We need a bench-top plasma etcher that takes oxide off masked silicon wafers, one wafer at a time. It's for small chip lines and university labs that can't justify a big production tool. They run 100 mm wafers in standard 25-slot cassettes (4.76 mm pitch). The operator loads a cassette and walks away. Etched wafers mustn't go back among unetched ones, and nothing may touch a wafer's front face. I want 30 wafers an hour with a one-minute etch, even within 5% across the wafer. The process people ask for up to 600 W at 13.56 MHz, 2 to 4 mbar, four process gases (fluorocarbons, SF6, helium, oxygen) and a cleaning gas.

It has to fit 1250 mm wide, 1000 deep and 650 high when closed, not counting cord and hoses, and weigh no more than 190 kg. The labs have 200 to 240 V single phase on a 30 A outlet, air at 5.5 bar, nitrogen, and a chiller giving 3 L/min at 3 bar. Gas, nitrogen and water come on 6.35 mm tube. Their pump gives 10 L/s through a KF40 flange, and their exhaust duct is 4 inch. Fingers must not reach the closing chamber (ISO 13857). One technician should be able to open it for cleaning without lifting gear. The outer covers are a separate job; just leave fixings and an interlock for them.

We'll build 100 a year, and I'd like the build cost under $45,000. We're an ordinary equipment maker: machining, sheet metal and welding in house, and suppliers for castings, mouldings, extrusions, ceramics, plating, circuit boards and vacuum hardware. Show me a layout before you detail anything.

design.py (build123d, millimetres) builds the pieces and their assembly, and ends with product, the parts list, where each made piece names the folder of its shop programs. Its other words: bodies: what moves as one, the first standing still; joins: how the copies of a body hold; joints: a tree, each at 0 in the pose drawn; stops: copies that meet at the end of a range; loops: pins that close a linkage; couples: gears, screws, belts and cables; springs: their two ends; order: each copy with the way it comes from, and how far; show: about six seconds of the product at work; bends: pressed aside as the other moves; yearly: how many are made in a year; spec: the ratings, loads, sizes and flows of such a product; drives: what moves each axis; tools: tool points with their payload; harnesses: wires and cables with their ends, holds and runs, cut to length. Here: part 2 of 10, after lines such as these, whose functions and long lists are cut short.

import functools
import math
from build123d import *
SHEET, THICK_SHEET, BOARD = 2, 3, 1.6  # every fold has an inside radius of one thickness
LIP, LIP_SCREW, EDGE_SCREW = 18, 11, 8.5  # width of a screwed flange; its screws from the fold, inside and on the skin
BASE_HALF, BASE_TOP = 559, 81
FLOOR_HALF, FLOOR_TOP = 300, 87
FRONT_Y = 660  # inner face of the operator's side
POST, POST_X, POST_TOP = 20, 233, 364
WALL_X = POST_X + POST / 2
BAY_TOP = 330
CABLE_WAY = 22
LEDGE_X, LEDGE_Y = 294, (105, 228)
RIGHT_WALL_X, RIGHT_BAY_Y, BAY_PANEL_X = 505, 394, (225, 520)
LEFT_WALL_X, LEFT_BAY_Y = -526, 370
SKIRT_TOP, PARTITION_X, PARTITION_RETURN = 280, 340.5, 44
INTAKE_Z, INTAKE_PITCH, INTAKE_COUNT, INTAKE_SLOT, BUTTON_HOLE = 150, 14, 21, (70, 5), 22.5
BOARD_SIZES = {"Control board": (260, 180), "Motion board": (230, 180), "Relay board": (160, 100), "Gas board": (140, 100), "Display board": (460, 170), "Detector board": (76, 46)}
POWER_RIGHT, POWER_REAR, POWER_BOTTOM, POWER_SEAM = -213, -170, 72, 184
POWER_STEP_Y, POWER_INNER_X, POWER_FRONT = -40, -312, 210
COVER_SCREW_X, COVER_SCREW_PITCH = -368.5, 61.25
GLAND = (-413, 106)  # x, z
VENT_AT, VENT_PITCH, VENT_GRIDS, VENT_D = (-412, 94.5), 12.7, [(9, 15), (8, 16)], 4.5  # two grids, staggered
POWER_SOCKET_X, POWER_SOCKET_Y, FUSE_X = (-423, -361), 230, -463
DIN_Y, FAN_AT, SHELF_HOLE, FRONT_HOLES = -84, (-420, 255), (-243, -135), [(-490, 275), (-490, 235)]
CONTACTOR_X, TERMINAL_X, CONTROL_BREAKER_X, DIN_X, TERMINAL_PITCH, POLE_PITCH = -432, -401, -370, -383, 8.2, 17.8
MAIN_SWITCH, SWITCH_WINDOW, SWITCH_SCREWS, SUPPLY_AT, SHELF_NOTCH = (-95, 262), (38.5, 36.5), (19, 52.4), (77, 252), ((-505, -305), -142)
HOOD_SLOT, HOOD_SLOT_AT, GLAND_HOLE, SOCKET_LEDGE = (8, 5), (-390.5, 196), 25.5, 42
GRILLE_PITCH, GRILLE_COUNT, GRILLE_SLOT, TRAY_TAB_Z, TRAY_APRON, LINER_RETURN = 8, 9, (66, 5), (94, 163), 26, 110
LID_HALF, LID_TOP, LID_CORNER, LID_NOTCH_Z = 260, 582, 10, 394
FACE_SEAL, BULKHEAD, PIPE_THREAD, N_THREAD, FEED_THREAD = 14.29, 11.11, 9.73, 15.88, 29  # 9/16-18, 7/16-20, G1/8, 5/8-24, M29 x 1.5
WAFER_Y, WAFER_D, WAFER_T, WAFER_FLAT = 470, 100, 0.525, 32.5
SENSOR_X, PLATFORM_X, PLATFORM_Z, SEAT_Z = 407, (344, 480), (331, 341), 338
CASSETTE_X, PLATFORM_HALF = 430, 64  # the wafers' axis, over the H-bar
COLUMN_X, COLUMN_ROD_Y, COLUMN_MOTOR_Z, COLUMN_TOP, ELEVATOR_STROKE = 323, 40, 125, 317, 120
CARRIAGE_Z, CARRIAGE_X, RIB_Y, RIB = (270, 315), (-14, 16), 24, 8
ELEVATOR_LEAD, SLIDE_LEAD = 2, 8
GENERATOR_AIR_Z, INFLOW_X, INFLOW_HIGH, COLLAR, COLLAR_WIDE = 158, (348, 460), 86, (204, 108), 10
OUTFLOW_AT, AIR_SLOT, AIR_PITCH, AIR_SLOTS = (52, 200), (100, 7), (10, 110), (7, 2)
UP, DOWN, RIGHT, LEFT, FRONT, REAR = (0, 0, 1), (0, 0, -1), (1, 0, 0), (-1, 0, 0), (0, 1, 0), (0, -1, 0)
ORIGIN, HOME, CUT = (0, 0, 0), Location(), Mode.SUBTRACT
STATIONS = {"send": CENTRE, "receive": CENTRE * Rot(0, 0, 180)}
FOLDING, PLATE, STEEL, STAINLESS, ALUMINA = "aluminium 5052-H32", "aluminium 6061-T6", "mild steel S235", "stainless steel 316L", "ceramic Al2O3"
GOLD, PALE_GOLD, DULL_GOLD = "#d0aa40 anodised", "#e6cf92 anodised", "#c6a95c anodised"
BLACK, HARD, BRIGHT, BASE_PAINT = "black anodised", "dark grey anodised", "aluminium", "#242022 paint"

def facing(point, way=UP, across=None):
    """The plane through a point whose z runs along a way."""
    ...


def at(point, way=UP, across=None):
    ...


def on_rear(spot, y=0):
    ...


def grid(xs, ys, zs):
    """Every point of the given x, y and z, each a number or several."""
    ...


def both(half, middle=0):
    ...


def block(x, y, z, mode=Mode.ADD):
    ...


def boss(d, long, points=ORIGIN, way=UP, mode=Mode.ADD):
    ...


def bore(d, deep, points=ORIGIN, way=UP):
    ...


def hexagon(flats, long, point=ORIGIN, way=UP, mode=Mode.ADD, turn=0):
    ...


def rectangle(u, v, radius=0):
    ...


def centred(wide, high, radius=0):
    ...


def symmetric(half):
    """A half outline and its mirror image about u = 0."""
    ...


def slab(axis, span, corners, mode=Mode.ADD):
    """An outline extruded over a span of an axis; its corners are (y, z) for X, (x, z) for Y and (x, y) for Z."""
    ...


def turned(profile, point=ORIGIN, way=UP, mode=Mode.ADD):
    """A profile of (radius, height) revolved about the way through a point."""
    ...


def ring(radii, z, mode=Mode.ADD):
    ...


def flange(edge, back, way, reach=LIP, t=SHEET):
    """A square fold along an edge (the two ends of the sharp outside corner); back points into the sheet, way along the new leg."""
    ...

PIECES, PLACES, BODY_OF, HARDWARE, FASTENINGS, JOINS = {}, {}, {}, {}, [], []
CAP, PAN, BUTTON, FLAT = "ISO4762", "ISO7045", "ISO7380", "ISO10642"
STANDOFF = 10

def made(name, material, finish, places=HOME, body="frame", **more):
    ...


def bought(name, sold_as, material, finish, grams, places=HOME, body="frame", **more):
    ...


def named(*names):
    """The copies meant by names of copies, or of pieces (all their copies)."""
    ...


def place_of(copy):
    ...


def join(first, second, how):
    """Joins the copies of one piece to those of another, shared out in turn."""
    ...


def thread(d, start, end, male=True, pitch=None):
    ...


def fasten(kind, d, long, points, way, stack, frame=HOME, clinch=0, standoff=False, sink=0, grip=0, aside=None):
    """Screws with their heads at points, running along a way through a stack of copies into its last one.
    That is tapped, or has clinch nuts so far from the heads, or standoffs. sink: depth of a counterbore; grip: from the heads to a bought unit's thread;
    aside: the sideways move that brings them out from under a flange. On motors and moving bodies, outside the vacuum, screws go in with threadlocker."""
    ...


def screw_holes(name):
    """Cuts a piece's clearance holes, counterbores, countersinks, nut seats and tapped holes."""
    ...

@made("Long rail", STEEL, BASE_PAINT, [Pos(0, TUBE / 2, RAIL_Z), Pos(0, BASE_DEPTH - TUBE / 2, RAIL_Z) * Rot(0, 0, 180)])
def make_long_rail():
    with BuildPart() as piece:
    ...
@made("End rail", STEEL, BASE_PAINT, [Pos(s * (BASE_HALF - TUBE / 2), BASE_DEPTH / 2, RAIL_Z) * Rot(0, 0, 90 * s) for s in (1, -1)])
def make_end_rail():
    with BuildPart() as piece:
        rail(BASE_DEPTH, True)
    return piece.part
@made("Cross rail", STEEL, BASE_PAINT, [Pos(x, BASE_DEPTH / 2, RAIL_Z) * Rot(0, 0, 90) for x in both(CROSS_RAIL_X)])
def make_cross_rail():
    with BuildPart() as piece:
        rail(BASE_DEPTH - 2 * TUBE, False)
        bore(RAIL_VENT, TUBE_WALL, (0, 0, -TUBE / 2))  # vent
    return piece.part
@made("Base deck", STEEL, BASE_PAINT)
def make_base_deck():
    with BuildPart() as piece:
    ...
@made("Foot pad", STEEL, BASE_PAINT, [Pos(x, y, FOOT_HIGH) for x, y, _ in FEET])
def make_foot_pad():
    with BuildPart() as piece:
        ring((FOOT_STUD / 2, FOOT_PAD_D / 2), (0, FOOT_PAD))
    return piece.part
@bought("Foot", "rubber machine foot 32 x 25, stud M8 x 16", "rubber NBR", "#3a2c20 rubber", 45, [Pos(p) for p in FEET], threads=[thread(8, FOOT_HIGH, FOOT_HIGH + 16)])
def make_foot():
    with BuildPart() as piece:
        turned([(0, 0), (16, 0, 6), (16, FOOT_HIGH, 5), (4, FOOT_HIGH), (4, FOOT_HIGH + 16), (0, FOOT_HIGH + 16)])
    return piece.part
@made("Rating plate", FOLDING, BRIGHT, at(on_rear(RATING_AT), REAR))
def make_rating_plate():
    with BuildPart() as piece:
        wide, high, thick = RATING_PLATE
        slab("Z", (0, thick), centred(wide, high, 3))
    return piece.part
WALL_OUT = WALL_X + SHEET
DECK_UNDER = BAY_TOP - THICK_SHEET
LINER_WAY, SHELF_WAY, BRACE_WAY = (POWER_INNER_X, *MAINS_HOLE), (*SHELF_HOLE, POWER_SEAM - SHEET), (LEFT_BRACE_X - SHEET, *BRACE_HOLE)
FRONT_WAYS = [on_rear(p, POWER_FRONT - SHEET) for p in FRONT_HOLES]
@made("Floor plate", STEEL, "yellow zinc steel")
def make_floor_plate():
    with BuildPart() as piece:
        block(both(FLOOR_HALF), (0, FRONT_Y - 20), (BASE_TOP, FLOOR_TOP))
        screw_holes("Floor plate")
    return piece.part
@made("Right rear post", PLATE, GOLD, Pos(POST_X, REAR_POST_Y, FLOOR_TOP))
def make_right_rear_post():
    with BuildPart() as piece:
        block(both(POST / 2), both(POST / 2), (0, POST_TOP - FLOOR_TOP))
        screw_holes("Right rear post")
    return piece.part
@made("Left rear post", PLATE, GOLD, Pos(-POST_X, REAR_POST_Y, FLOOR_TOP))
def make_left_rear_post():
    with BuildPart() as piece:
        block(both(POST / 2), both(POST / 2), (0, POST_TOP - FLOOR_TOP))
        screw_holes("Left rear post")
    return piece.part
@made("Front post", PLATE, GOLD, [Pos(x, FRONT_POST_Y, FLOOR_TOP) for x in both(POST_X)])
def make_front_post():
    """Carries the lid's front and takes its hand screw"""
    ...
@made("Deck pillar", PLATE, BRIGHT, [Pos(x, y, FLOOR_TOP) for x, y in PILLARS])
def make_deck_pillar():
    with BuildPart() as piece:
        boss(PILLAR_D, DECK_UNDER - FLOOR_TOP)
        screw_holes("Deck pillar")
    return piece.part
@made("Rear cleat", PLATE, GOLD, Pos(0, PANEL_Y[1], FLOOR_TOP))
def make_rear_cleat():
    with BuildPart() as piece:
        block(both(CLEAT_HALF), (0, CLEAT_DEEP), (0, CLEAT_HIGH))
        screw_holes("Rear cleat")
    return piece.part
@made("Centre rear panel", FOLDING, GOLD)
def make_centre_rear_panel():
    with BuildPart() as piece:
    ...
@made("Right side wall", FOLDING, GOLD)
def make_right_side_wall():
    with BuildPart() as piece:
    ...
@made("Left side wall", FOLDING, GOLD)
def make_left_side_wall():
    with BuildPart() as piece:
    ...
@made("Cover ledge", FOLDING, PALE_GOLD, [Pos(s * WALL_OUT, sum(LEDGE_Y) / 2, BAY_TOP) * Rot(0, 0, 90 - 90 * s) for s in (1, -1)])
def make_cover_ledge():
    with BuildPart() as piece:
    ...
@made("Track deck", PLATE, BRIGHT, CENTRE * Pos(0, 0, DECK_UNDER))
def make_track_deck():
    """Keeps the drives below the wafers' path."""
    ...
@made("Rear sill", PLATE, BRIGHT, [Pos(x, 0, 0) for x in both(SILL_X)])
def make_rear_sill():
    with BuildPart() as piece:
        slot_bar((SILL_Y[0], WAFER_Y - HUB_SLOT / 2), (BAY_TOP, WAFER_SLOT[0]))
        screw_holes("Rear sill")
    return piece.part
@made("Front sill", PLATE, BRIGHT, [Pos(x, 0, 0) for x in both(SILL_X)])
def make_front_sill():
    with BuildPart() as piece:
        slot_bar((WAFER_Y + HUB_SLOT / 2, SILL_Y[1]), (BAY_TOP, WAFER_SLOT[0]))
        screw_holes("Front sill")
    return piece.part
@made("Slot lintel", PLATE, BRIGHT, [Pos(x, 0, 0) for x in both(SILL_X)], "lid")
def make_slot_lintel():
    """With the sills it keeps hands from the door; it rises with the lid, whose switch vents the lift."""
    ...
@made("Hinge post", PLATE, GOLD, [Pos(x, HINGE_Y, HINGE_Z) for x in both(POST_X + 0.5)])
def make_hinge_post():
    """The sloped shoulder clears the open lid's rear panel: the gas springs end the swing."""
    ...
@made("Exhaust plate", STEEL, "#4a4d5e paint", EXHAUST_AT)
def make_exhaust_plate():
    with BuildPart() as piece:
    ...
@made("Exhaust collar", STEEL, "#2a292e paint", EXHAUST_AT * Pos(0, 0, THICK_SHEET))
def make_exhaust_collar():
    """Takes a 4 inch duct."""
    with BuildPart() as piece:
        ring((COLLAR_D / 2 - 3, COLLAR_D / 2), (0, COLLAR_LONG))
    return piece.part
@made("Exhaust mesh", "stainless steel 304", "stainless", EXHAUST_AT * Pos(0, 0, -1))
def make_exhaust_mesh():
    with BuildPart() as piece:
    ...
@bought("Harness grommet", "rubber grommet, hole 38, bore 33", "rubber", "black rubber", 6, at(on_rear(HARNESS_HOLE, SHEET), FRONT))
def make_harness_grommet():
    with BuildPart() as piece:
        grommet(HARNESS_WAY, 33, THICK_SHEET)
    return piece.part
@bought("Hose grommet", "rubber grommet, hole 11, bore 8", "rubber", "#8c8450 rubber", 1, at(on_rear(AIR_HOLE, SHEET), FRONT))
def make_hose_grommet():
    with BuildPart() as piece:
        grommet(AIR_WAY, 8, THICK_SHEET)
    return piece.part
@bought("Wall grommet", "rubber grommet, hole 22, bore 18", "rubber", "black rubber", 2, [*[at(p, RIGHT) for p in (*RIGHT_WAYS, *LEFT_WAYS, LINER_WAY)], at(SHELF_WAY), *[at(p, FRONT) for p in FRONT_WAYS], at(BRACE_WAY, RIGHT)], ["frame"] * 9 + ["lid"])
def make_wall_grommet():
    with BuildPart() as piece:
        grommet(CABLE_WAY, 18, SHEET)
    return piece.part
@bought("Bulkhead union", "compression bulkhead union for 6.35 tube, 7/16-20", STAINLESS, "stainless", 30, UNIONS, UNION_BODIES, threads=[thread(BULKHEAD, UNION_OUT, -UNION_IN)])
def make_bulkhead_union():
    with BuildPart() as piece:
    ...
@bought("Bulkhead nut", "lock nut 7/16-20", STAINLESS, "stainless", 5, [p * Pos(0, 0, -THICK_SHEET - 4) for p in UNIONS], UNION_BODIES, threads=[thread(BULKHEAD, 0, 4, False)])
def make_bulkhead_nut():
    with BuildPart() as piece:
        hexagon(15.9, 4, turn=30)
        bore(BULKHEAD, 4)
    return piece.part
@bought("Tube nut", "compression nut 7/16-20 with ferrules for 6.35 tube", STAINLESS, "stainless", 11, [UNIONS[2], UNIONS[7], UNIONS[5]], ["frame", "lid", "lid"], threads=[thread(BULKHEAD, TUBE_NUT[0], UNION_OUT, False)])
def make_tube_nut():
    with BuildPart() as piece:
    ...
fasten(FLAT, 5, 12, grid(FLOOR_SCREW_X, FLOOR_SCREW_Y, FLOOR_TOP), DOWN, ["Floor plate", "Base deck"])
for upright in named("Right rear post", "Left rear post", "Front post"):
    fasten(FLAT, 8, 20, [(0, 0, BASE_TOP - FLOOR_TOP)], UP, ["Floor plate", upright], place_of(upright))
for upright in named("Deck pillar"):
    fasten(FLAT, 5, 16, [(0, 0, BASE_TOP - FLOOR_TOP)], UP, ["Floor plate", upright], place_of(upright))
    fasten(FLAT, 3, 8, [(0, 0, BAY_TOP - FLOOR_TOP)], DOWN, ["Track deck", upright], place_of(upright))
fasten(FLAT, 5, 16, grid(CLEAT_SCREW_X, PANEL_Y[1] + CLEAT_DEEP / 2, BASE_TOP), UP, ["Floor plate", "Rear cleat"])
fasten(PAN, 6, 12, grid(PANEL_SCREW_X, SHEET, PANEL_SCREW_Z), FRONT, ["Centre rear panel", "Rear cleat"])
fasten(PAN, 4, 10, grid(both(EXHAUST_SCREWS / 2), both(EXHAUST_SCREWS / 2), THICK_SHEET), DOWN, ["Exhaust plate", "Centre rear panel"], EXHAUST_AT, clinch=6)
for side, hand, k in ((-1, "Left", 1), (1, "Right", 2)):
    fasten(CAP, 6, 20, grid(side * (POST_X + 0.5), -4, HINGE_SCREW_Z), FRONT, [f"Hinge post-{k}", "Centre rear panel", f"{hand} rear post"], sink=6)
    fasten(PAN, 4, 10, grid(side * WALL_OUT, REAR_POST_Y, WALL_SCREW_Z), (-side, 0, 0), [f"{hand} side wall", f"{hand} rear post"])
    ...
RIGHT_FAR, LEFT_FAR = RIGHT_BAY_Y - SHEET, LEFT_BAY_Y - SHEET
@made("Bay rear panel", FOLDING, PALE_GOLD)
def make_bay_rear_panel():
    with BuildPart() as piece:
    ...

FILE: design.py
@made("Right bay wall", FOLDING, DULL_GOLD)
def make_right_bay_wall():
    with BuildPart() as piece:
        block((RIGHT_WALL_X - SHEET, RIGHT_WALL_X), (SHEET, RIGHT_FAR), (BASE_TOP, BAY_TOP))
        flange(grid(RIGHT_WALL_X, SHEET, (BASE_TOP + 4.5, BAY_TOP)), FRONT, LEFT)
        flange(grid(RIGHT_WALL_X, RIGHT_FAR, (BASE_TOP + 4.5, BAY_TOP)), REAR, LEFT)
        flange(grid(RIGHT_WALL_X, (SHEET + 4.5, RIGHT_FAR - 4.5), BASE_TOP), UP, LEFT)
        with BuildSketch(facing((RIGHT_WALL_X - SHEET, *OUTFLOW_AT), RIGHT)):  # the generator's outlet
            with GridLocations(*AIR_PITCH, *AIR_SLOTS):
                SlotOverall(*AIR_SLOT, rotation=90)
        extrude(amount=SHEET, mode=CUT)
        screw_holes("Right bay wall")
    return piece.part


def far_wall(side, outer, y):
    inner, step = side * WALL_OUT, side * (FLOOR_HALF + 1)
    slab("Y", (y - SHEET, y), [(inner, FLOOR_TOP), (step, FLOOR_TOP), (step, BASE_TOP), (outer, BASE_TOP), (outer, BAY_TOP), (inner, BAY_TOP)])
    flange(grid(inner, y, (FLOOR_TOP + 4, BAY_TOP)), (side, 0, 0), REAR)


@made("Right far wall", FOLDING, "#a08a30 anodised")
def make_right_far_wall():
    with BuildPart() as piece:
        far_wall(1, RIGHT_WALL_X, RIGHT_BAY_Y)
        slab("Y", (RIGHT_FAR, RIGHT_BAY_Y), rectangle(INFLOW_X, both(INFLOW_HIGH / 2, GENERATOR_AIR_Z), 5), CUT)  # before the generator's own grille
        screw_holes("Right far wall")
    return piece.part


@made("Left far wall", FOLDING, GOLD)
def make_left_far_wall():
    with BuildPart() as piece:
        far_wall(-1, LEFT_WALL_X, LEFT_BAY_Y)
        screw_holes("Left far wall")
    return piece.part


def well_panel(side, rear):
    """Corner panel round an elevator's well"""
    x = side * RIGHT_WALL_X
    block((x - side * SHEET, x), (rear + 0.5, FRONT_Y + SHEET), (BASE_TOP, SKIRT_TOP))
    flange(grid(x, FRONT_Y + SHEET, (BASE_TOP + 4.5, SKIRT_TOP)), REAR, (-side, 0, 0), RIGHT_WALL_X - FLOOR_HALF + 20)
    flange(grid(x, (rear + 0.5, FRONT_Y - 2.5), BASE_TOP), UP, (-side, 0, 0))


@made("Right well panel", FOLDING, PALE_GOLD)
def make_right_well_panel():
    with BuildPart() as piece:
        well_panel(1, RIGHT_BAY_Y)
        screw_holes("Right well panel")
    return piece.part


@made("Left well panel", FOLDING, PALE_GOLD)
def make_left_well_panel():
    with BuildPart() as piece:
        well_panel(-1, LEFT_BAY_Y)
        screw_holes("Left well panel")
    return piece.part


STOP_AT, START_AT = (-170, FRONT_Y + 2 * SHEET, 270), (170, FRONT_Y + 2 * SHEET, 270)


@made("Front panel", FOLDING, PALE_GOLD)
def make_front_panel():
    """Its slots let in the air that the cabinet exhaust draws"""
    with BuildPart() as piece:
        span = (FRONT_Y + SHEET, FRONT_Y + 2 * SHEET)
        slab("Y", span, symmetric([(FLOOR_HALF, BASE_TOP), (FLOOR_HALF, BAY_TOP), (LID_HALF, POST_TOP)]))
        flange(grid(both(FLOOR_HALF), span[1], BASE_TOP), UP, REAR, 22)
        bore(BUTTON_HOLE, SHEET, [STOP_AT, START_AT], REAR)
        with BuildSketch(facing((0, span[0], INTAKE_Z), FRONT)):
            with GridLocations(INTAKE_PITCH, 0, INTAKE_COUNT, 1):
                SlotOverall(*INTAKE_SLOT, rotation=90)
        extrude(amount=SHEET, mode=CUT)
        screw_holes("Front panel")
    return piece.part


@bought("Stop button", "emergency stop button 22 mm, 40 mushroom, 2 NC", "PA6", "red plastic", 70, at(STOP_AT, FRONT))
def make_stop_button():
    with BuildPart() as piece:
        turned([(0, -14), (11, -14), (11, 0), (14.5, 0), (14.5, 18), (20, 18), (20, 30, 6), (0, 30)])
    return piece.part


@bought("Start button", "lit push button 22 mm, 1 NO, 24 V", "PA6", "green plastic", 30, at(START_AT, FRONT))
def make_start_button():
    with BuildPart() as piece:
        turned([(0, -14), (11, -14), (11, 0), (14.5, 0), (14.5, 11, 2), (0, 11)])
    return piece.part


@bought("Contact block", "contact block with ring nut for a 22 mm button", "PA6", "black plastic", 35, [at(p, FRONT) for p in (STOP_AT, START_AT)], threads=[thread(22, -SHEET, -15, False, 1)])
def make_contact_block():
    with BuildPart() as piece:
        block(both(15), both(20), (-45, -SHEET))
        bore(22, 15, way=DOWN)
    return piece.part


@made("Control board", "FR4", "green", at((RIGHT_WALL_X - STANDOFF, 225, 220), LEFT, REAR))
def make_control_board():
    """Sequence, recipes, the generator's set point and the recorder's outputs."""
    with BuildPart() as piece:
        slab("Z", (0, BOARD), centred(*BOARD_SIZES["Control board"], 2))
        screw_holes("Control board")
    return piece.part


@made("Motion board", "FR4", "green", at((STANDOFF - WALL_OUT, 177, 215), RIGHT))
def make_motion_board():
    """Eight stepper drivers, and the headers of the lid's harnesses"""
    with BuildPart() as piece:
        slab("Z", (0, BOARD), centred(*BOARD_SIZES["Motion board"], 2))
        screw_holes("Motion board")
    return piece.part


def mount_board(name, xs, ys, wall):
    fasten(PAN, 3, 6, grid(xs, ys, BOARD), DOWN, [name, wall], PLACES[name][0], standoff=True)


for button in ("Stop button", "Start button"):
    PIECES[button]["threads"] = [thread(22, 0, -14, pitch=1)]
POST_SCREW_Z, BAY_SCREW_Z, EARTH_SCREW, COVER_NUT = (186, 287), (178, 303), (374, 116.5), (360, 320)
CORNER_SCREW_Z, FAR_SCREW_Z, FRONT_SCREW_Z = (120, 290), (130, 225, 310), (110, 260)
BAY_FOOT_X, BAY_FOOT_Y, WELL_FOOT_Y, FRONT_FOOT_X = (430, 470), (60, 372), (420, 620), (-260, 0, 260)  # screws into the base
mount_board("Control board", (-124, 0, 124), (-84, 20, 84), "Right bay wall")
mount_board("Motion board", (-109, 0, 109), (-84, 0, 84), "Left side wall")
fasten(PAN, 6, 16, grid(POST_X - 2, 0, POST_SCREW_Z), FRONT, ["Bay rear panel", "Centre rear panel", "Right rear post"])
fasten(PAN, 6, 12, grid(2 - POST_X, SHEET, POST_SCREW_Z), FRONT, ["Centre rear panel", "Left rear post"])
fasten(PAN, 4, 8, grid(RIGHT_WALL_X - EDGE_SCREW, 0, BAY_SCREW_Z), FRONT, ["Bay rear panel", "Right bay wall"], clinch=4)
fasten(PAN, 4, 10, [on_rear(EARTH_SCREW)], FRONT, ["Bay rear panel"], clinch=2)  # earth screw
fasten(None, 4, 8, [(RIGHT_WALL_X, *COVER_NUT)], LEFT, ["Right bay wall"], clinch=SHEET)  # for the bay's cover
fasten(PAN, 4, 8, grid(RIGHT_WALL_X - LIP_SCREW, RIGHT_BAY_Y, CORNER_SCREW_Z), REAR, ["Right far wall", "Right bay wall"], clinch=4)
ON_BASE = BASE_TOP + SHEET
fasten(PAN, 4, 6, grid(BAY_FOOT_X, LIP_SCREW, ON_BASE), DOWN, ["Bay rear panel", "Base deck"])
fasten(PAN, 4, 6, grid(RIGHT_WALL_X - LIP_SCREW, BAY_FOOT_Y, ON_BASE), DOWN, ["Right bay wall", "Base deck"])
fasten(PAN, 4, 6, grid(FRONT_FOOT_X, FRONT_Y - 10, ON_BASE), DOWN, ["Front panel", "Base deck"])
for side, hand, far in ((1, "Right", RIGHT_BAY_Y), (-1, "Left", LEFT_BAY_Y)):
    fasten(PAN, 4, 8, grid(side * WALL_X, far - LIP_SCREW, FAR_SCREW_Z), (side, 0, 0), [f"{hand} side wall", f"{hand} far wall"], clinch=4)
    fasten(PAN, 4, 6, grid(side * (RIGHT_WALL_X - LIP_SCREW), WELL_FOOT_Y, ON_BASE), DOWN, [f"{hand} well panel", "Base deck"])
    fasten(PAN, 4, 8, grid(side * (FLOOR_HALF - 10), FRONT_Y + 2 * SHEET, FRONT_SCREW_Z), REAR, ["Front panel", f"{hand} well panel"], clinch=4)

# ---------------------------------------------------------------- power box
POWER_IN, HOOD_UNDER, TRAY_FLOOR = POWER_REAR + SHEET, BAY_TOP - SHEET, POWER_BOTTOM + SHEET
LEFT_IN, LINER_X = LEFT_WALL_X + SHEET, POWER_RIGHT - SHEET
COVER_LIP_X = (LEFT_WALL_X + 23, POWER_RIGHT - 22)


@made("Left bay wall", FOLDING, DULL_GOLD)
def make_left_bay_wall():
    with BuildPart() as piece:
        slab("X", (LEFT_WALL_X, LEFT_IN), [(POWER_IN, POWER_BOTTOM), (-0.5, POWER_BOTTOM), (-0.5, BASE_TOP), (LEFT_FAR, BASE_TOP), (LEFT_FAR, HOOD_UNDER), (POWER_IN, HOOD_UNDER)])
        flange(grid(LEFT_WALL_X, POWER_IN, (TRAY_FLOOR + 2, HOOD_UNDER - 4.5)), FRONT, RIGHT)
        flange(grid(LEFT_WALL_X, (POWER_IN + 4.5, POWER_FRONT - 3), HOOD_UNDER), DOWN, RIGHT)
        flange(grid(LEFT_WALL_X, LEFT_FAR, (BASE_TOP + 4.5, HOOD_UNDER)), REAR, RIGHT)
        flange(grid(LEFT_WALL_X, (4, LEFT_FAR - 4.5), BASE_TOP), UP, RIGHT)
        slab("X", (LEFT_WALL_X, LEFT_IN), rectangle(*[both(size / 2, middle) for size, middle in zip(SWITCH_WINDOW, MAIN_SWITCH)], 1), CUT)
        bore(4, SHEET, EARTH_STUDS["Left bay wall"].position, RIGHT)
        screw_holes("Left bay wall")
    return piece.part


@made("Power tray", FOLDING, PALE_GOLD)
def make_power_tray():
    with BuildPart() as piece:
        slab("Z", (POWER_BOTTOM, TRAY_FLOOR), [(LEFT_IN, POWER_IN), (POWER_RIGHT, POWER_IN), (POWER_RIGHT, POWER_STEP_Y), (POWER_INNER_X, POWER_STEP_Y), (POWER_INNER_X, 0), (LEFT_IN, 0)])
        flange(grid(POWER_RIGHT, (POWER_IN, POWER_STEP_Y), POWER_BOTTOM), LEFT, UP, POWER_SEAM - POWER_BOTTOM)
        flange(grid(POWER_RIGHT, POWER_IN, TRAY_TAB_Z), FRONT, LEFT)
        flange(grid(COVER_LIP_X, POWER_IN, POWER_BOTTOM), FRONT, UP)
        flange(grid(LEFT_IN, (POWER_IN + 4.5, -4.5), POWER_BOTTOM), RIGHT, UP)
        flange(grid((LEFT_IN + 4.5, POWER_INNER_X), 0, TRAY_FLOOR), REAR, DOWN, TRAY_APRON)
        screw_holes("Power tray")
    return piece.part


@made("Power liner", FOLDING, DULL_GOLD)
def make_power_liner():
    """Closes the box toward the chassis, and backs the hood's right side"""
    with BuildPart() as piece:
        low, rear = TRAY_FLOOR + 2.5, POWER_STEP_Y - SHEET
        slab("X", (POWER_INNER_X, POWER_INNER_X + SHEET), [(rear, low), (-0.5, low), (-0.5, BASE_TOP), (POWER_FRONT, BASE_TOP), (POWER_FRONT, HOOD_UNDER), (rear, HOOD_UNDER)])
        flange(grid(POWER_INNER_X, rear, (low, HOOD_UNDER - 4.5)), FRONT, RIGHT, LINER_X - POWER_INNER_X)
        flange(grid(LINER_X, POWER_STEP_Y, (low, HOOD_UNDER - 4.5)), LEFT, REAR, LINER_RETURN)
        flange(grid(POWER_INNER_X, (rear + 4.5, POWER_FRONT), HOOD_UNDER), DOWN, RIGHT, 16)
        flange(grid(POWER_INNER_X + SHEET, (4, POWER_FRONT - 25), BASE_TOP), UP, LEFT)
        bore(CABLE_WAY, SHEET, LINER_WAY, RIGHT)
        screw_holes("Power liner")
    return piece.part


@made("Power shelf", FOLDING, PALE_GOLD)
def make_power_shelf():
    """Ties the box's sides and takes the cover's upper screws. With the hood off, its notch lays every terminal screw and toggle open from above"""
    with BuildPart() as piece:
        right, far = LINER_X - SHEET, POWER_STEP_Y - 5
        slab("Z", (POWER_SEAM - SHEET, POWER_SEAM), [(LEFT_IN, far), (LEFT_IN, POWER_IN + 8), (COVER_LIP_X[0], POWER_IN + 8), (COVER_LIP_X[0], POWER_IN), (COVER_LIP_X[1], POWER_IN),
                                                     (COVER_LIP_X[1], POWER_IN + 8), (right, POWER_IN + 8), (right, far)])
        flange(grid(COVER_LIP_X, POWER_IN, POWER_SEAM), FRONT, DOWN)
        flange(grid(LEFT_IN, (POWER_IN + 8, far), POWER_SEAM), RIGHT, DOWN)
        flange(grid(right, (POWER_IN + 8, far), POWER_SEAM), LEFT, DOWN)
        slab("Z", (POWER_SEAM - SHEET, POWER_SEAM), rectangle(SHELF_NOTCH[0], (SHELF_NOTCH[1], 0), 10), CUT)
        bore(CABLE_WAY, SHEET, SHELF_WAY)
        screw_holes("Power shelf")
    return piece.part


@made("Power front", FOLDING, PALE_GOLD)
def make_power_front():
    with BuildPart() as piece:
        low, top = BASE_TOP + 4.5, (LEFT_WALL_X + 28, POWER_INNER_X - 9)
        slab("Y", (POWER_FRONT - SHEET, POWER_FRONT), [(LEFT_IN, low), (POWER_INNER_X, low), (POWER_INNER_X, BAY_TOP - 6.5), (top[1], BAY_TOP - 6.5), (top[1], BAY_TOP), (top[0], BAY_TOP),
                                                       (top[0], BAY_TOP - 6.5), (LEFT_IN, BAY_TOP - 6.5)])
        flange(grid(top, POWER_FRONT - SHEET, BAY_TOP), DOWN, FRONT, SOCKET_LEDGE)
        flange(grid(LEFT_IN, POWER_FRONT, (low, BAY_TOP - 11)), RIGHT, REAR)
        flange(grid(POWER_INNER_X, POWER_FRONT, (low, BAY_TOP - 11)), LEFT, REAR)
        for x in POWER_SOCKET_X:
            block(both(16, x), both(8, POWER_SOCKET_Y), (HOOD_UNDER, BAY_TOP), CUT)
        bore(12, SHEET, (FUSE_X, POWER_SOCKET_Y, HOOD_UNDER))
        with BuildSketch(facing(on_rear(FAN_AT, POWER_FRONT), REAR)):  # fan grille
            with GridLocations(GRILLE_PITCH, 0, GRILLE_COUNT, 1):
                SlotOverall(*GRILLE_SLOT, rotation=90)
        extrude(amount=SHEET, mode=CUT)
        bore(CABLE_WAY, SHEET, FRONT_WAYS, FRONT)
        screw_holes("Power front")
    return piece.part


@made("Power hood", FOLDING, DULL_GOLD)
def make_power_hood():
    with BuildPart() as piece:
        post, far = -WALL_OUT - 2, POWER_FRONT - SHEET - 0.5
        slab("Z", (HOOD_UNDER, BAY_TOP), [(LEFT_WALL_X, POWER_REAR), (POWER_RIGHT, POWER_REAR), (POWER_RIGHT, POWER_STEP_Y), (post, POWER_STEP_Y), (post, -15), (-LEDGE_X, -15), (-LEDGE_X, far), (LEFT_WALL_X, far)])
        flange(grid((LEFT_WALL_X, POWER_RIGHT), POWER_REAR, BAY_TOP), FRONT, DOWN, BAY_TOP - POWER_SEAM - 0.5)
        flange(grid(POWER_RIGHT, POWER_REAR, (POWER_SEAM + 0.5, BAY_TOP - 4.5)), LEFT, FRONT, POWER_STEP_Y - POWER_REAR)
        block((POWER_RIGHT - 4.5, POWER_RIGHT), (POWER_REAR, POWER_REAR + 4), (BAY_TOP - 4.5, BAY_TOP), CUT)  # corner relief
        with BuildSketch(Plane.XY.offset(HOOD_UNDER)):
            for counts in VENT_GRIDS:
                with Locations(VENT_AT), GridLocations(VENT_PITCH, VENT_PITCH, *counts):
                    Circle(VENT_D / 2)
        extrude(amount=SHEET, mode=CUT)
        with BuildSketch(facing(on_rear(HOOD_SLOT_AT, POWER_REAR), FRONT)):
            SlotOverall(*HOOD_SLOT, rotation=90)
        extrude(amount=SHEET, mode=CUT)
        bore(4, SHEET, EARTH_STUDS["Power hood"].position, FRONT)
        screw_holes("Power hood")
    return piece.part


@made("Power cover", FOLDING, PALE_GOLD)
def make_power_cover():
    with BuildPart() as piece:
        block((LEFT_WALL_X, POWER_RIGHT), (POWER_REAR, POWER_IN), (POWER_BOTTOM, POWER_SEAM))
        bore(GLAND_HOLE, SHEET, on_rear(GLAND, POWER_REAR), FRONT)
        bore(4, SHEET, EARTH_STUDS["Power cover"].position, FRONT)
        screw_holes("Power cover")
    return piece.part


GLAND_AT, CORD = at(on_rear(GLAND, POWER_REAR), REAR), 16
PLUG_AT = (-185, -178, 28.5)


@bought("Cord clamp", "saddle cord clamp M25 for 16 cord", "zinc", "zinc steel", 55, GLAND_AT * Rot(0, 0, 20), threads=[thread(25, 0, -10, pitch=1.5)])
def make_cord_clamp():
    with BuildPart() as piece:
        turned([(0, -10), (12.5, -10), (12.5, 0), (15, 0), (15, 3), (11.5, 3), (11.5, 18), (0, 18)])
        block(both(4), both(16), (8, 17))
        boss(4, 20, grid(-10, both(12.5), 12.5), RIGHT)
        boss(7, 3, grid(-13, both(12.5), 12.5), RIGHT)
        bore(CORD, 28, (0, 0, -10))
    return piece.part


@bought("Cord clamp nut", "lock nut M25 x 1.5", "zinc", "zinc steel", 10, GLAND_AT * Pos(0, 0, -SHEET - 4), threads=[thread(25, 0, 4, False, 1.5)])
def make_cord_clamp_nut():
    with BuildPart() as piece:
        hexagon(30, 4)
        bore(25, 4)
    return piece.part


@bought("Mains plug", "locking plug NEMA L6-30P, 250 V 30 A", "PA6", "#f4f0e4 plastic", 170, at(PLUG_AT, RIGHT))
def make_mains_plug():
    with BuildPart() as piece:
        turned([(0, 0), (28.5, 0, 9), (28.5, 36), (26.5, 36), (26.5, 45), (25.5, 45), (25.5, 66, 3), (0, 66)])
        with BuildSketch(Plane.XY.offset(66)):
            with PolarLocations(12.5, 3, 80):
                Rectangle(2, 9)
        extrude(amount=24)
    return piece.part


DIN_AT, MAIN_SWITCH_AT = Pos(DIN_X, DIN_Y, TRAY_FLOOR), at((LEFT_IN, *MAIN_SWITCH), RIGHT)
DEVICE_HIGH, TERMINAL_HIGH, ENTRY, EARTH_PITCH, EARTH_EAR = 85, 48, 26, 10, 4


def din_device(poles, pitch, high, deep, nose, shoulder):
    """Stands on a 35 mm rail, with a hook under each lip; each pole has a screw at both ends."""
    slab("X", both(poles * pitch / 2 - 0.1), symmetric([(high / 2, 3), (high / 2, shoulder), (nose / 2, shoulder), (nose / 2, deep + 3)]))
    slab("X", both(poles * pitch), symmetric([(17, 0), (17, 6.5), (17.5, 6.5), (17.5, 7.5)]), CUT)
    bore(5.5, 5, grid([pitch * (k - (poles - 1) / 2) for k in range(poles)], both(high / 2 - 7), shoulder), DOWN)


def breaker():
    din_device(2, POLE_PITCH, DEVICE_HIGH, 68, 45, 47)
    block(both(15), (0, 8), (71, 79))


@bought("Mounting rail", "top-hat rail 35 x 7.5, 160 long", "steel DC01", "zinc steel", 53, DIN_AT)
def make_mounting_rail():
    with BuildPart() as piece:
        slab("X", both(80), symmetric([(13.5, 0), (13.5, 6.5), (17.5, 6.5), (17.5, 7.5), (12.5, 7.5), (12.5, 1)]))
        screw_holes("Mounting rail")
    return piece.part


@bought("Mains terminal", "rail terminal 6 mm2, 41 A", "PA6", "grey plastic", 14, [Pos(TERMINAL_X + TERMINAL_PITCH * k, DIN_Y, TRAY_FLOOR) for k in (0, 1)])
def make_mains_terminal():
    with BuildPart() as piece:
        din_device(1, TERMINAL_PITCH, TERMINAL_HIGH, 44, 24, 36)
    return piece.part


@bought("Main breaker", "panel circuit breaker and main switch, 2-pole 16 A 250 V, lockable handle, clamp terminals", "PA6", "black plastic", 200, MAIN_SWITCH_AT)
def make_main_breaker():
    """Worked from outside; it isolates all but the cord's terminals"""
    with BuildPart() as piece:
        block(both(19), both(31.75), (0, 47))
        slab("Z", (-4, 0), centred(*[size - 0.5 for size in SWITCH_WINDOW], 1))
        block(both(15), (2, 9), (-18, -4))
        screw_holes("Main breaker")
    return piece.part


@bought("Control breaker", "circuit breaker 2-pole D4 400 V", "PA6", "light grey plastic", 220, Pos(CONTROL_BREAKER_X, DIN_Y, TRAY_FLOOR))
def make_control_breaker():
    with BuildPart() as piece:
        breaker()
    return piece.part


@bought("Main contactor", "modular contactor 2-pole 40 A with auxiliary contact, coil 24 V AC", "PA6", "dark grey plastic", 240, Pos(CONTACTOR_X, DIN_Y, TRAY_FLOOR))
def make_main_contactor():
    with BuildPart() as piece:
        din_device(2, POLE_PITCH, DEVICE_HIGH, 62, 45, 47)
    return piece.part


@bought("Mains filter", "mains filter 250 V 20 A, chassis mount, 6.3 tabs", "steel DC01", "zinc steel", 450, Pos(-490, DIN_Y, TRAY_FLOOR))
def make_mains_filter():
    with BuildPart() as piece:
        block(both(26), both(46), (0, 1))
        slab("Z", (1, 45), rectangle(both(26), both(34), 3))
        screw_holes("Mains filter")
    return piece.part


@bought("Earth bar", "brass earth bar, five screw ways to 10 mm2", "brass", "brass", 60, Pos(-450, 32, BASE_TOP))
def make_earth_bar():
    with BuildPart() as piece:
        slab("Y", both(4.5), symmetric([(38, 0), (38, EARTH_EAR), (27, EARTH_EAR), (27, 12)]))
        boss(5, 3, grid([EARTH_PITCH * k for k in range(-2, 3)], 4.5, 7), FRONT)
        screw_holes("Earth bar")
    return piece.part


@bought("Control transformer", "control transformer, tapped for 200, 220 and 240 V, to 24 V AC, 160 VA", "electrical steel M400-50A", "dark grey paint", 2900, Pos(-420, 118, BASE_TOP))
def make_control_transformer():
    with BuildPart() as piece:
        block(both(48), both(44), (0, 2))
        block(both(48), both(28), (2, 82))
        slab("Z", (18, 66), rectangle(both(31), both(44), 12))
        for y in both(36):
            block(both(20), both(8, y), (66, 92))  # terminals
        screw_holes("Control transformer")
    return piece.part


@bought("Motor supply", "enclosed power supply 24 V 200 W, 8.8 A, 215 x 115 x 30", "aluminium", BRIGHT, 660, at((POWER_INNER_X, *SUPPLY_AT), LEFT, REAR))
def make_motor_supply():
    with BuildPart() as piece:
        slab("Y", both(57.5), [(-107.5, 0), (107.5, 0), (107.5, 16), (90.5, 16), (90.5, 30), (-107.5, 30)])
        screw_holes("Motor supply")
    return piece.part


def fan_case(side):
    slab("Z", (0, 25), centred(side, side, 5))
    ring((side // 5, side / 2 - 2), (0, 25), CUT)
    block(both(side / 2 - 1), both(2), (0, 3))
    block(both(2), both(side / 2 - 1), (0, 3))


@bought("Power fan", "fan 92 x 25, 24 V 3 W", "PBT-GF30", "black plastic", 100, at(on_rear(FAN_AT, POWER_FRONT - SHEET), REAR))
def make_power_fan():
    with BuildPart() as piece:
        fan_case(92)
        screw_holes("Power fan")
    return piece.part


@made("Relay board", "FR4", "green", at((LEFT_WALL_X + STANDOFF, 70, 255), RIGHT))
def make_relay_board():
    """Fuses and interlock relays"""
    with BuildPart() as piece:
        slab("Z", (0, BOARD), centred(*BOARD_SIZES["Relay board"], 2))
        screw_holes("Relay board")
    return piece.part


@bought("Power socket", "panel socket 12-way, 6.35 pitch, 600 V 12 A", "PA6", "#d8dad0 plastic", 14, [Pos(x, POWER_SOCKET_Y, BAY_TOP) for x in POWER_SOCKET_X])
def make_power_socket():
    with BuildPart() as piece:
        block(both(15.8), both(7.8), (-14, 0))
        block(both(27), both(10), (0, 2))
        block(both(17), both(10), (2, 12))
        block(both(15), both(8), (3, 12), CUT)
        screw_holes("Power socket")
    return piece.part


@bought("Power plug", "cable plug 12-way, 6.35 pitch, with latches", "PA6", "#d8dad0 plastic", 14, [Pos(x, POWER_SOCKET_Y, BAY_TOP) for x in POWER_SOCKET_X])
def make_power_plug():
    with BuildPart() as piece:
        block(both(15.01), both(8.01), (3, 12))
        slab("Y", both(10), symmetric([(17.5, 12), (17.5, 6), (19.5, 6), (20, 22), (18, 22), (18, 16), (15, 16), (15, 25, 3)]))
    return piece.part

@bought("Fuse holder", "snap-in panel fuse holder 5 x 20, with 2 A fuse", "PA6", "#b02030 plastic", 12, Pos(FUSE_X, POWER_SOCKET_Y, BAY_TOP))
def make_fuse_holder():
    with BuildPart() as piece:
        turned([(0, -30), (5.5, -30), (5.5, -7), (6.4, -SHEET), (5.9, -SHEET), (5.9, 0), (7.5, 0), (7.5, 11, 2), (0, 11)])
    return piece.part


mount_board("Relay board", both(74), both(44), "Left bay wall")
COVER_SCREWS, EDGE_X = [COVER_SCREW_X + k * COVER_SCREW_PITCH for k in range(-2, 3)], LEFT_WALL_X + EDGE_SCREW
COVER_ROW_Z, COVER_SIDE_Z, HOOD_REAR_Z, HOOD_SIDE_Z, HOOD_TOP_Y, TRAY_SIDE_Z = (80.5, 174.5), (104.5, 153.5), (210, 308), (205, 305), range(-131, 200, 110), 102
SIDE_SCREW_Y, SHELF_SCREW_Y, TRAY_SCREW_Y, APRON_SCREW_X, APRON_SCREW_Z = -140, -65, -30, (-490, -415, -340), 58
LEFT_FOOT_Y, LINER_FOOT_Y, FAN_SCREWS = (20, 175, 340), (12, 170), both(82.5 / 2)
fasten(PAN, 4, 8, grid(COVER_SCREWS, POWER_REAR, COVER_ROW_Z[0]), FRONT, ["Power cover", "Power tray"], clinch=4)
fasten(PAN, 4, 8, grid(COVER_SCREWS, POWER_REAR, COVER_ROW_Z[1]), FRONT, ["Power cover", "Power shelf"], clinch=4)
fasten(PAN, 4, 8, grid(EDGE_X + 1, POWER_REAR, COVER_SIDE_Z), FRONT, ["Power cover", "Left bay wall"], clinch=4)
fasten(None, 4, 8, grid(POWER_RIGHT - 10, POWER_REAR, COVER_SIDE_Z), FRONT, ["Power cover", "Power tray"], clinch=4)
fasten(PAN, 4, 8, grid(EDGE_X, POWER_REAR, HOOD_REAR_Z), FRONT, ["Power hood", "Left bay wall"], clinch=4)
fasten(BUTTON, 4, 8, grid(EDGE_X, HOOD_TOP_Y, BAY_TOP), DOWN, ["Power hood", "Left bay wall"], clinch=4)
fasten(BUTTON, 4, 8, [(POWER_INNER_X + 9, HOOD_TOP_Y[2], BAY_TOP)], DOWN, ["Power hood", "Power liner"], clinch=4)
fasten(PAN, 4, 8, grid(POWER_RIGHT, SIDE_SCREW_Y, HOOD_SIDE_Z), LEFT, ["Power hood", "Power liner"], clinch=4)
fasten(PAN, 4, 8, [(POWER_RIGHT, SIDE_SCREW_Y, TRAY_SIDE_Z)], LEFT, ["Power tray", "Power liner"], clinch=4)
fasten(PAN, 4, 10, grid(POWER_RIGHT, (SIDE_SCREW_Y, SHELF_SCREW_Y), POWER_SEAM - LIP_SCREW), LEFT, ["Power tray", "Power liner", "Power shelf"], clinch=6)
fasten(BUTTON, 4, 8, grid(LEFT_WALL_X, (SIDE_SCREW_Y, SHELF_SCREW_Y), POWER_SEAM - LIP_SCREW), RIGHT, ["Left bay wall", "Power shelf"], clinch=4)
fasten(BUTTON, 4, 8, grid(LEFT_WALL_X, (SIDE_SCREW_Y, TRAY_SCREW_Y), POWER_BOTTOM + LIP_SCREW), RIGHT, ["Left bay wall", "Power tray"], clinch=4)
fasten(BUTTON, 4, 8, grid(LEFT_WALL_X, POWER_FRONT - LIP_SCREW, CORNER_SCREW_Z), RIGHT, ["Left bay wall", "Power front"], clinch=4)
fasten(PAN, 4, 8, grid(POWER_INNER_X + SHEET, POWER_FRONT - LIP_SCREW, CORNER_SCREW_Z), LEFT, ["Power liner", "Power front"], clinch=4, aside=(0, 45, 0))
fasten(PAN, 4, 8, grid(LEFT_WALL_X + LIP_SCREW, LEFT_BAY_Y, CORNER_SCREW_Z), REAR, ["Left far wall", "Left bay wall"], clinch=4)
fasten(PAN, 4, 8, grid(APRON_SCREW_X, -SHEET, APRON_SCREW_Z), FRONT, ["Power tray", "Long rail-1"])
fasten(PAN, 4, 6, grid(LEFT_WALL_X + LIP_SCREW, LEFT_FOOT_Y, ON_BASE), DOWN, ["Left bay wall", "Base deck"], aside=(45, 0, 0))
fasten(PAN, 4, 6, grid(POWER_INNER_X - 9, LINER_FOOT_Y, ON_BASE), DOWN, ["Power liner", "Base deck"])
fasten(PAN, 4, 6, grid(both(73), 0, 1), DOWN, ["Mounting rail", "Power tray"], DIN_AT, clinch=3)
fasten(PAN, 4, 6, grid(0, both(40), 1), DOWN, ["Mains filter", "Power tray"], PLACES["Mains filter"][0], clinch=3)
fasten(PAN, 4, 8, grid(both(32.5), 0, EARTH_EAR), DOWN, ["Earth bar", "Base deck"], PLACES["Earth bar"][0])  # on a bare patch
fasten(CAP, 5, 8, grid(both(42), both(37), 2), DOWN, ["Control transformer", "Base deck"], PLACES["Control transformer"][0])
fasten(PAN, 4, 6, grid(both(75), both(25), -SHEET), UP, ["Power liner", "Motor supply"], PLACES["Motor supply"][0], grip=SHEET)
fasten(PAN, 3, 6, grid(*[both(pitch / 2) for pitch in SWITCH_SCREWS], -SHEET), UP, ["Left bay wall", "Main breaker"], MAIN_SWITCH_AT, grip=SHEET)
fasten(PAN, 4, 30, grid(FAN_SCREWS, FAN_SCREWS, 25), DOWN, ["Power fan", "Power front"], PLACES["Power fan"][0], clinch=27)
for socket in named("Power socket"):
    fasten(PAN, 3, 6, grid(both(23.5), 0, 2), DOWN, [socket, "Power front"], place_of(socket), clinch=4)
for device in ("Mains terminal", "Control breaker", "Main contactor"):
    join(device, "Mounting rail", "snap")
join("Power plug", "Power socket", "press")  # held by its contacts and its own latches
join("Fuse holder", "Power front", "snap")

# ---------------------------------------------------------------- motors and cylinders
MOTOR_SIDE, MOTOR_SCREWS, MOTOR_PILOT, LEAD_SCREW, NUT_FLANGE = 42.3, both(15.5), 22, 8, 3.5  # frame size 17
LIFT_CYLINDER, PIN_CYLINDER, VALVE_CYLINDER = (65.5, 97, 16, 8), (29, 45, 8, 4.5), (47, 54, 12, 7)  # side, length, rod, rod's stand-out
AIR_FITTING, LUG = 15, 1  # a fitting's height, a ring terminal's thickness
ELEVATOR_DRIVE, SLIDE_DRIVE = (f"size 17 stepper, 40 long, with lead screw Tr8 x {lead} x 200 and brass nut" for lead in (ELEVATOR_LEAD, SLIDE_LEAD))
ARM_STEPPER, MATCH_STEPPER = "size 17 stepper motor, 34 long, 0.9 degrees, 0.26 N m, low detent 0.004 N m, 1.2 A, with rear shaft", "size 17 stepper motor, 48 long, 1.8 degrees, 0.48 N m, 1.2 A, with rear shaft"


def stepper_case(long):
    half = MOTOR_SIDE / 2
    for span, corner in (((-8, 0), 4.5), ((9 - long, -8), 6), ((-long, 9 - long), 4.5)):  # cap, stator, cap
        slab("Z", span, symmetric([(half - corner, -half), (half, corner - half), (half, half - corner), (half - corner, half)]))
    boss(MOTOR_PILOT, 2)


def stepper_shaft():
    boss(5, 44, (0, 0, -20))
    block((2, 3), both(3), (9, 24), CUT)


def lead_nut():
    turned([(4, -NUT_FLANGE), (11, -NUT_FLANGE), (11, 0), (5.1, 0), (5.1, 11.5), (4, 11.5)])


def air_ports(side, long, *_):
    return [thread(PIPE_THREAD if side > 40 else 5, (0, -side / 2, z), (0, 6 - side / 2, z), False) for z in (8, long - 8)]


def cylinder_case(side, long, rod, _):
    slab("Z", (0, long), rectangle(both(side / 2), both(side / 2), side / 10))
    bore(rod + 0.2, long - 12, (0, 0, 12))
    for port in air_ports(side, long):
        bore(port["d"], 6, tuple(port["from"]), FRONT)
    for x in both(side / 2):
        block(both(3, x), both(2.6), (4, long - 4), CUT)  # sensor grooves


def cylinder_rod(_, long, rod, out):
    boss(rod, long + out - 12, (0, 0, 12))


def set_screw():
    turned([(0, -6), (1.5, -6), (2, -5.5), (2, 0), (0, 0)])
    hexagon(2, 2.3, way=DOWN, mode=CUT)


def in_stations(*places):
    return [frame * place for frame in STATIONS.values() for place in places]


def of_stations(body, count=1):
    return [f"{station} {body}" for station in STATIONS for _ in range(count)]


# ---------------------------------------------------------------- cassette elevators
COLUMN = Pos(COLUMN_X, 0, 0)
COLUMN_MOTOR = COLUMN * Pos(0, 0, COLUMN_MOTOR_Z)
FOOT_TOP, ROD_FOOT, FENCE_Y = COLUMN_MOTOR_Z + 10, COLUMN_MOTOR_Z - 15, PLATFORM_HALF + THICK_SHEET / 2
REAR_SIDE = {"send": -1, "receive": 1}  # the sign of a station's y that looks to the rear
COLUMN_ROD, COLUMN_BUSH, SCREW_BUSH, NUT_HOLE, NUT_SCREW_R, BUSH_FLANGE, BOND_PLAY = 12, 21, 12, 10.5, 8, (16, 2), 0.02
FOOT_WIDE, FOOT_HALF, FOOT_ARCH, COLUMN_HEAD, CARRIAGE_HALF, RIB_LONG, RIB_ROOT, RIB_TIP = 44, 56, 24, (20, 124), 55, 112, 59, 10
H_BAR, CASSETTE_LEGS, NEST_PLAY = 6.35, 73, 0.25  # SEMI E1 cassette for 100 mm wafers, 127 over its flanges: its bar, and the room between its legs
BAR_LAND_HALF, BAR_LANDS, CORNER_STEPS = 26, (-9, 18), [(24, 54), (38, 47)]  # x, y from the wafers' axis
SENSOR_WINDOW, LEVER_SLOT_X, SWITCH_X = (26, 30), (-79, 15), 3
FENCE_LONG, FENCE_HIGH, FENCE_RAMP = 51, 17, (9, 4)
RIB_PLAY, RIB_NOTCH, HEAD_FACE = 1, 14, PARTITION_X - COLUMN_X
HOME_BRACKET, HOME_BRACKET_Z = (22, 5), (298, 326.5)  # width, thickness


@made("Elevator foot", PLATE, BLACK, in_stations(COLUMN))
def make_elevator_foot():
    with BuildPart() as piece:
        slab("X", both(FOOT_WIDE / 2), symmetric([(FOOT_ARCH, COLUMN_MOTOR_Z), (FOOT_ARCH, BASE_TOP), (FOOT_HALF, BASE_TOP), (FOOT_HALF, FOOT_TOP)]))
        bore(MOTOR_PILOT + 0.1, FOOT_TOP - COLUMN_MOTOR_Z, (0, 0, COLUMN_MOTOR_Z))
        bore(COLUMN_ROD, FOOT_TOP - ROD_FOOT, grid(0, both(COLUMN_ROD_Y), ROD_FOOT))
        screw_holes("Elevator foot")
    return piece.part


@bought("Elevator rod", "hardened and ground shaft 12 g6 x 207, one end tapped M5", "hardened shaft steel", "ground steel", 182, in_stations(*[COLUMN * Pos(0, y, ROD_FOOT) for y in both(COLUMN_ROD_Y)]))
def make_elevator_rod():
    with BuildPart() as piece:
        boss(COLUMN_ROD - BOND_PLAY, COLUMN_TOP - ROD_FOOT)
        screw_holes("Elevator rod")
    return piece.part


@bought("Rod buffer", "polyurethane buffer washer 11.7 x 20 x 3", "rubber PU", "black rubber", 1, in_stations(*[COLUMN * Pos(0, y, FOOT_TOP) for y in both(COLUMN_ROD_Y)]))
def make_rod_buffer():
    with BuildPart() as piece:
        ring((5.85, 10), (0, 3))
    return piece.part


@made("Elevator head", PLATE, BLACK, in_stations(COLUMN * Pos(0, 0, COLUMN_TOP)))
def make_elevator_head():
    with BuildPart() as piece:
        slab("Z", (0, DECK_UNDER - COLUMN_TOP), rectangle((-COLUMN_HEAD[0] / 2, HEAD_FACE), both(COLUMN_HEAD[1] / 2), 3))
        bore(RIB_NOTCH, DECK_UNDER - COLUMN_TOP, grid(HEAD_FACE, both(RIB_Y), 0))
        bore(SCREW_BUSH, DECK_UNDER - COLUMN_TOP)
        bore(BUSH_FLANGE[0] + 1, BUSH_FLANGE[1], (0, 0, DECK_UNDER - COLUMN_TOP), DOWN)  # the deck shuts the bush's flange in
        screw_holes("Elevator head")
    return piece.part


@bought("Screw bush", "flanged polymer bush 8 x 12 x 10, flange 16 x 2", "acetal (POM)", "white plastic", 1, in_stations(COLUMN * Pos(0, 0, COLUMN_TOP)))
def make_screw_bush():
    with BuildPart() as piece:
        inside, top = LEAD_SCREW / 2 + 0.05, DECK_UNDER - COLUMN_TOP
        ring((inside, SCREW_BUSH / 2 + 0.04), (0, top))
        ring((inside, BUSH_FLANGE[0] / 2), (top - BUSH_FLANGE[1], top))
    return piece.part


@bought("Elevator motor", ELEVATOR_DRIVE, "laminated steel", "black paint", 274, in_stations(COLUMN_MOTOR))
def make_elevator_motor():
    with BuildPart() as piece:
        stepper_case(40)
        bore(LEAD_SCREW + 0.1, 22, (0, 0, -20))
        screw_holes("Elevator motor")
    return piece.part


@bought("Elevator screw", ELEVATOR_DRIVE, "stainless steel 304", "stainless", 67, in_stations(COLUMN_MOTOR), of_stations("elevator screw"), threads=[thread(LEAD_SCREW, 3, 191, pitch=2)])
def make_elevator_screw():
    with BuildPart() as piece:
        boss(LEAD_SCREW, 220, (0, 0, -20))
    return piece.part


@bought("Elevator nut", ELEVATOR_DRIVE, "brass", "brass", 14, in_stations(COLUMN * Pos(0, 0, CARRIAGE_Z[0])), of_stations("elevator"), threads=[thread(LEAD_SCREW, -NUT_FLANGE, 11.5, False, 2)])
def make_elevator_nut():
    with BuildPart() as piece:
        lead_nut()
        screw_holes("Elevator nut")
    return piece.part


@made("Elevator carriage", PLATE, BLACK, in_stations(COLUMN), of_stations("elevator"))
def make_elevator_carriage():
    with BuildPart() as piece:
        slab("Z", CARRIAGE_Z, rectangle(CARRIAGE_X, both(CARRIAGE_HALF), 3))
        high = CARRIAGE_Z[1] - CARRIAGE_Z[0]
        bore(COLUMN_BUSH, high, grid(0, both(COLUMN_ROD_Y), CARRIAGE_Z[0]))
        bore(NUT_HOLE, high, (0, 0, CARRIAGE_Z[0]))
        screw_holes("Elevator carriage")
    return piece.part


@bought("Elevator bush", "linear ball bush 12 x 21 x 57, long, 657 N", "bearing steel", "ground steel", 80, in_stations(*[COLUMN * Pos(0, y, CARRIAGE_Z[1] - 57) for y in both(COLUMN_ROD_Y)]), of_stations("elevator", 2))
def make_elevator_bush():
    with BuildPart() as piece:
        ring((COLUMN_ROD / 2 + 0.01, (COLUMN_BUSH - BOND_PLAY) / 2), (0, 57))
    return piece.part


@made("Platform rib", PLATE, BLACK, in_stations(*[Pos(COLUMN_X + CARRIAGE_X[1], y, PLATFORM_Z[0]) for y in both(RIB_Y)]), of_stations("elevator", 2))
def make_platform_rib():
    with BuildPart() as piece:
        slab("Y", both(RIB / 2), [(0, 0), (0, -RIB_ROOT), (2 * RIB, -RIB_ROOT, 5), (RIB_LONG, -RIB_TIP, 5), (RIB_LONG, 0)])
        screw_holes("Platform rib")
    return piece.part


def partition(side, rear):
    """Shuts the elevator's drive and the chassis off from the well: only the ribs come through, and the platform runs 1.5 from its flush face"""
    inner, outer, inward = side * PARTITION_X, side * (PARTITION_X + SHEET), (-side, 0, 0)
    front, toe, arch = FRONT_Y - 0.5, WAFER_Y + FOOT_HALF + 1, FOOT_TOP + 1
    slab("X", (inner, outer), [(rear, arch), (toe, arch), (toe, BASE_TOP), (front, BASE_TOP), (front, BAY_TOP), (rear, BAY_TOP)])
    for y in both(RIB_Y, WAFER_Y):
        block((inner, outer), both(RIB / 2 + RIB_PLAY, y), (CARRIAGE_Z[0] - ELEVATOR_STROKE, BAY_TOP), CUT)
    flange(grid(outer, rear, (arch, DECK_UNDER)), FRONT, inward)
    flange(grid(outer, front, (BASE_TOP + 4.5, DECK_UNDER)), REAR, inward, PARTITION_RETURN)
    flange(grid(inner, (toe, front - 4.5), BASE_TOP), UP, (side, 0, 0))


@made("Right partition", FOLDING, BRIGHT)
def make_right_partition():
    with BuildPart() as piece:
        partition(1, RIGHT_BAY_Y)
        screw_holes("Right partition")
    return piece.part


@made("Left partition", FOLDING, BRIGHT)
def make_left_partition():
    with BuildPart() as piece:
        partition(-1, LEFT_BAY_Y)
        screw_holes("Left partition")
    return piece.part
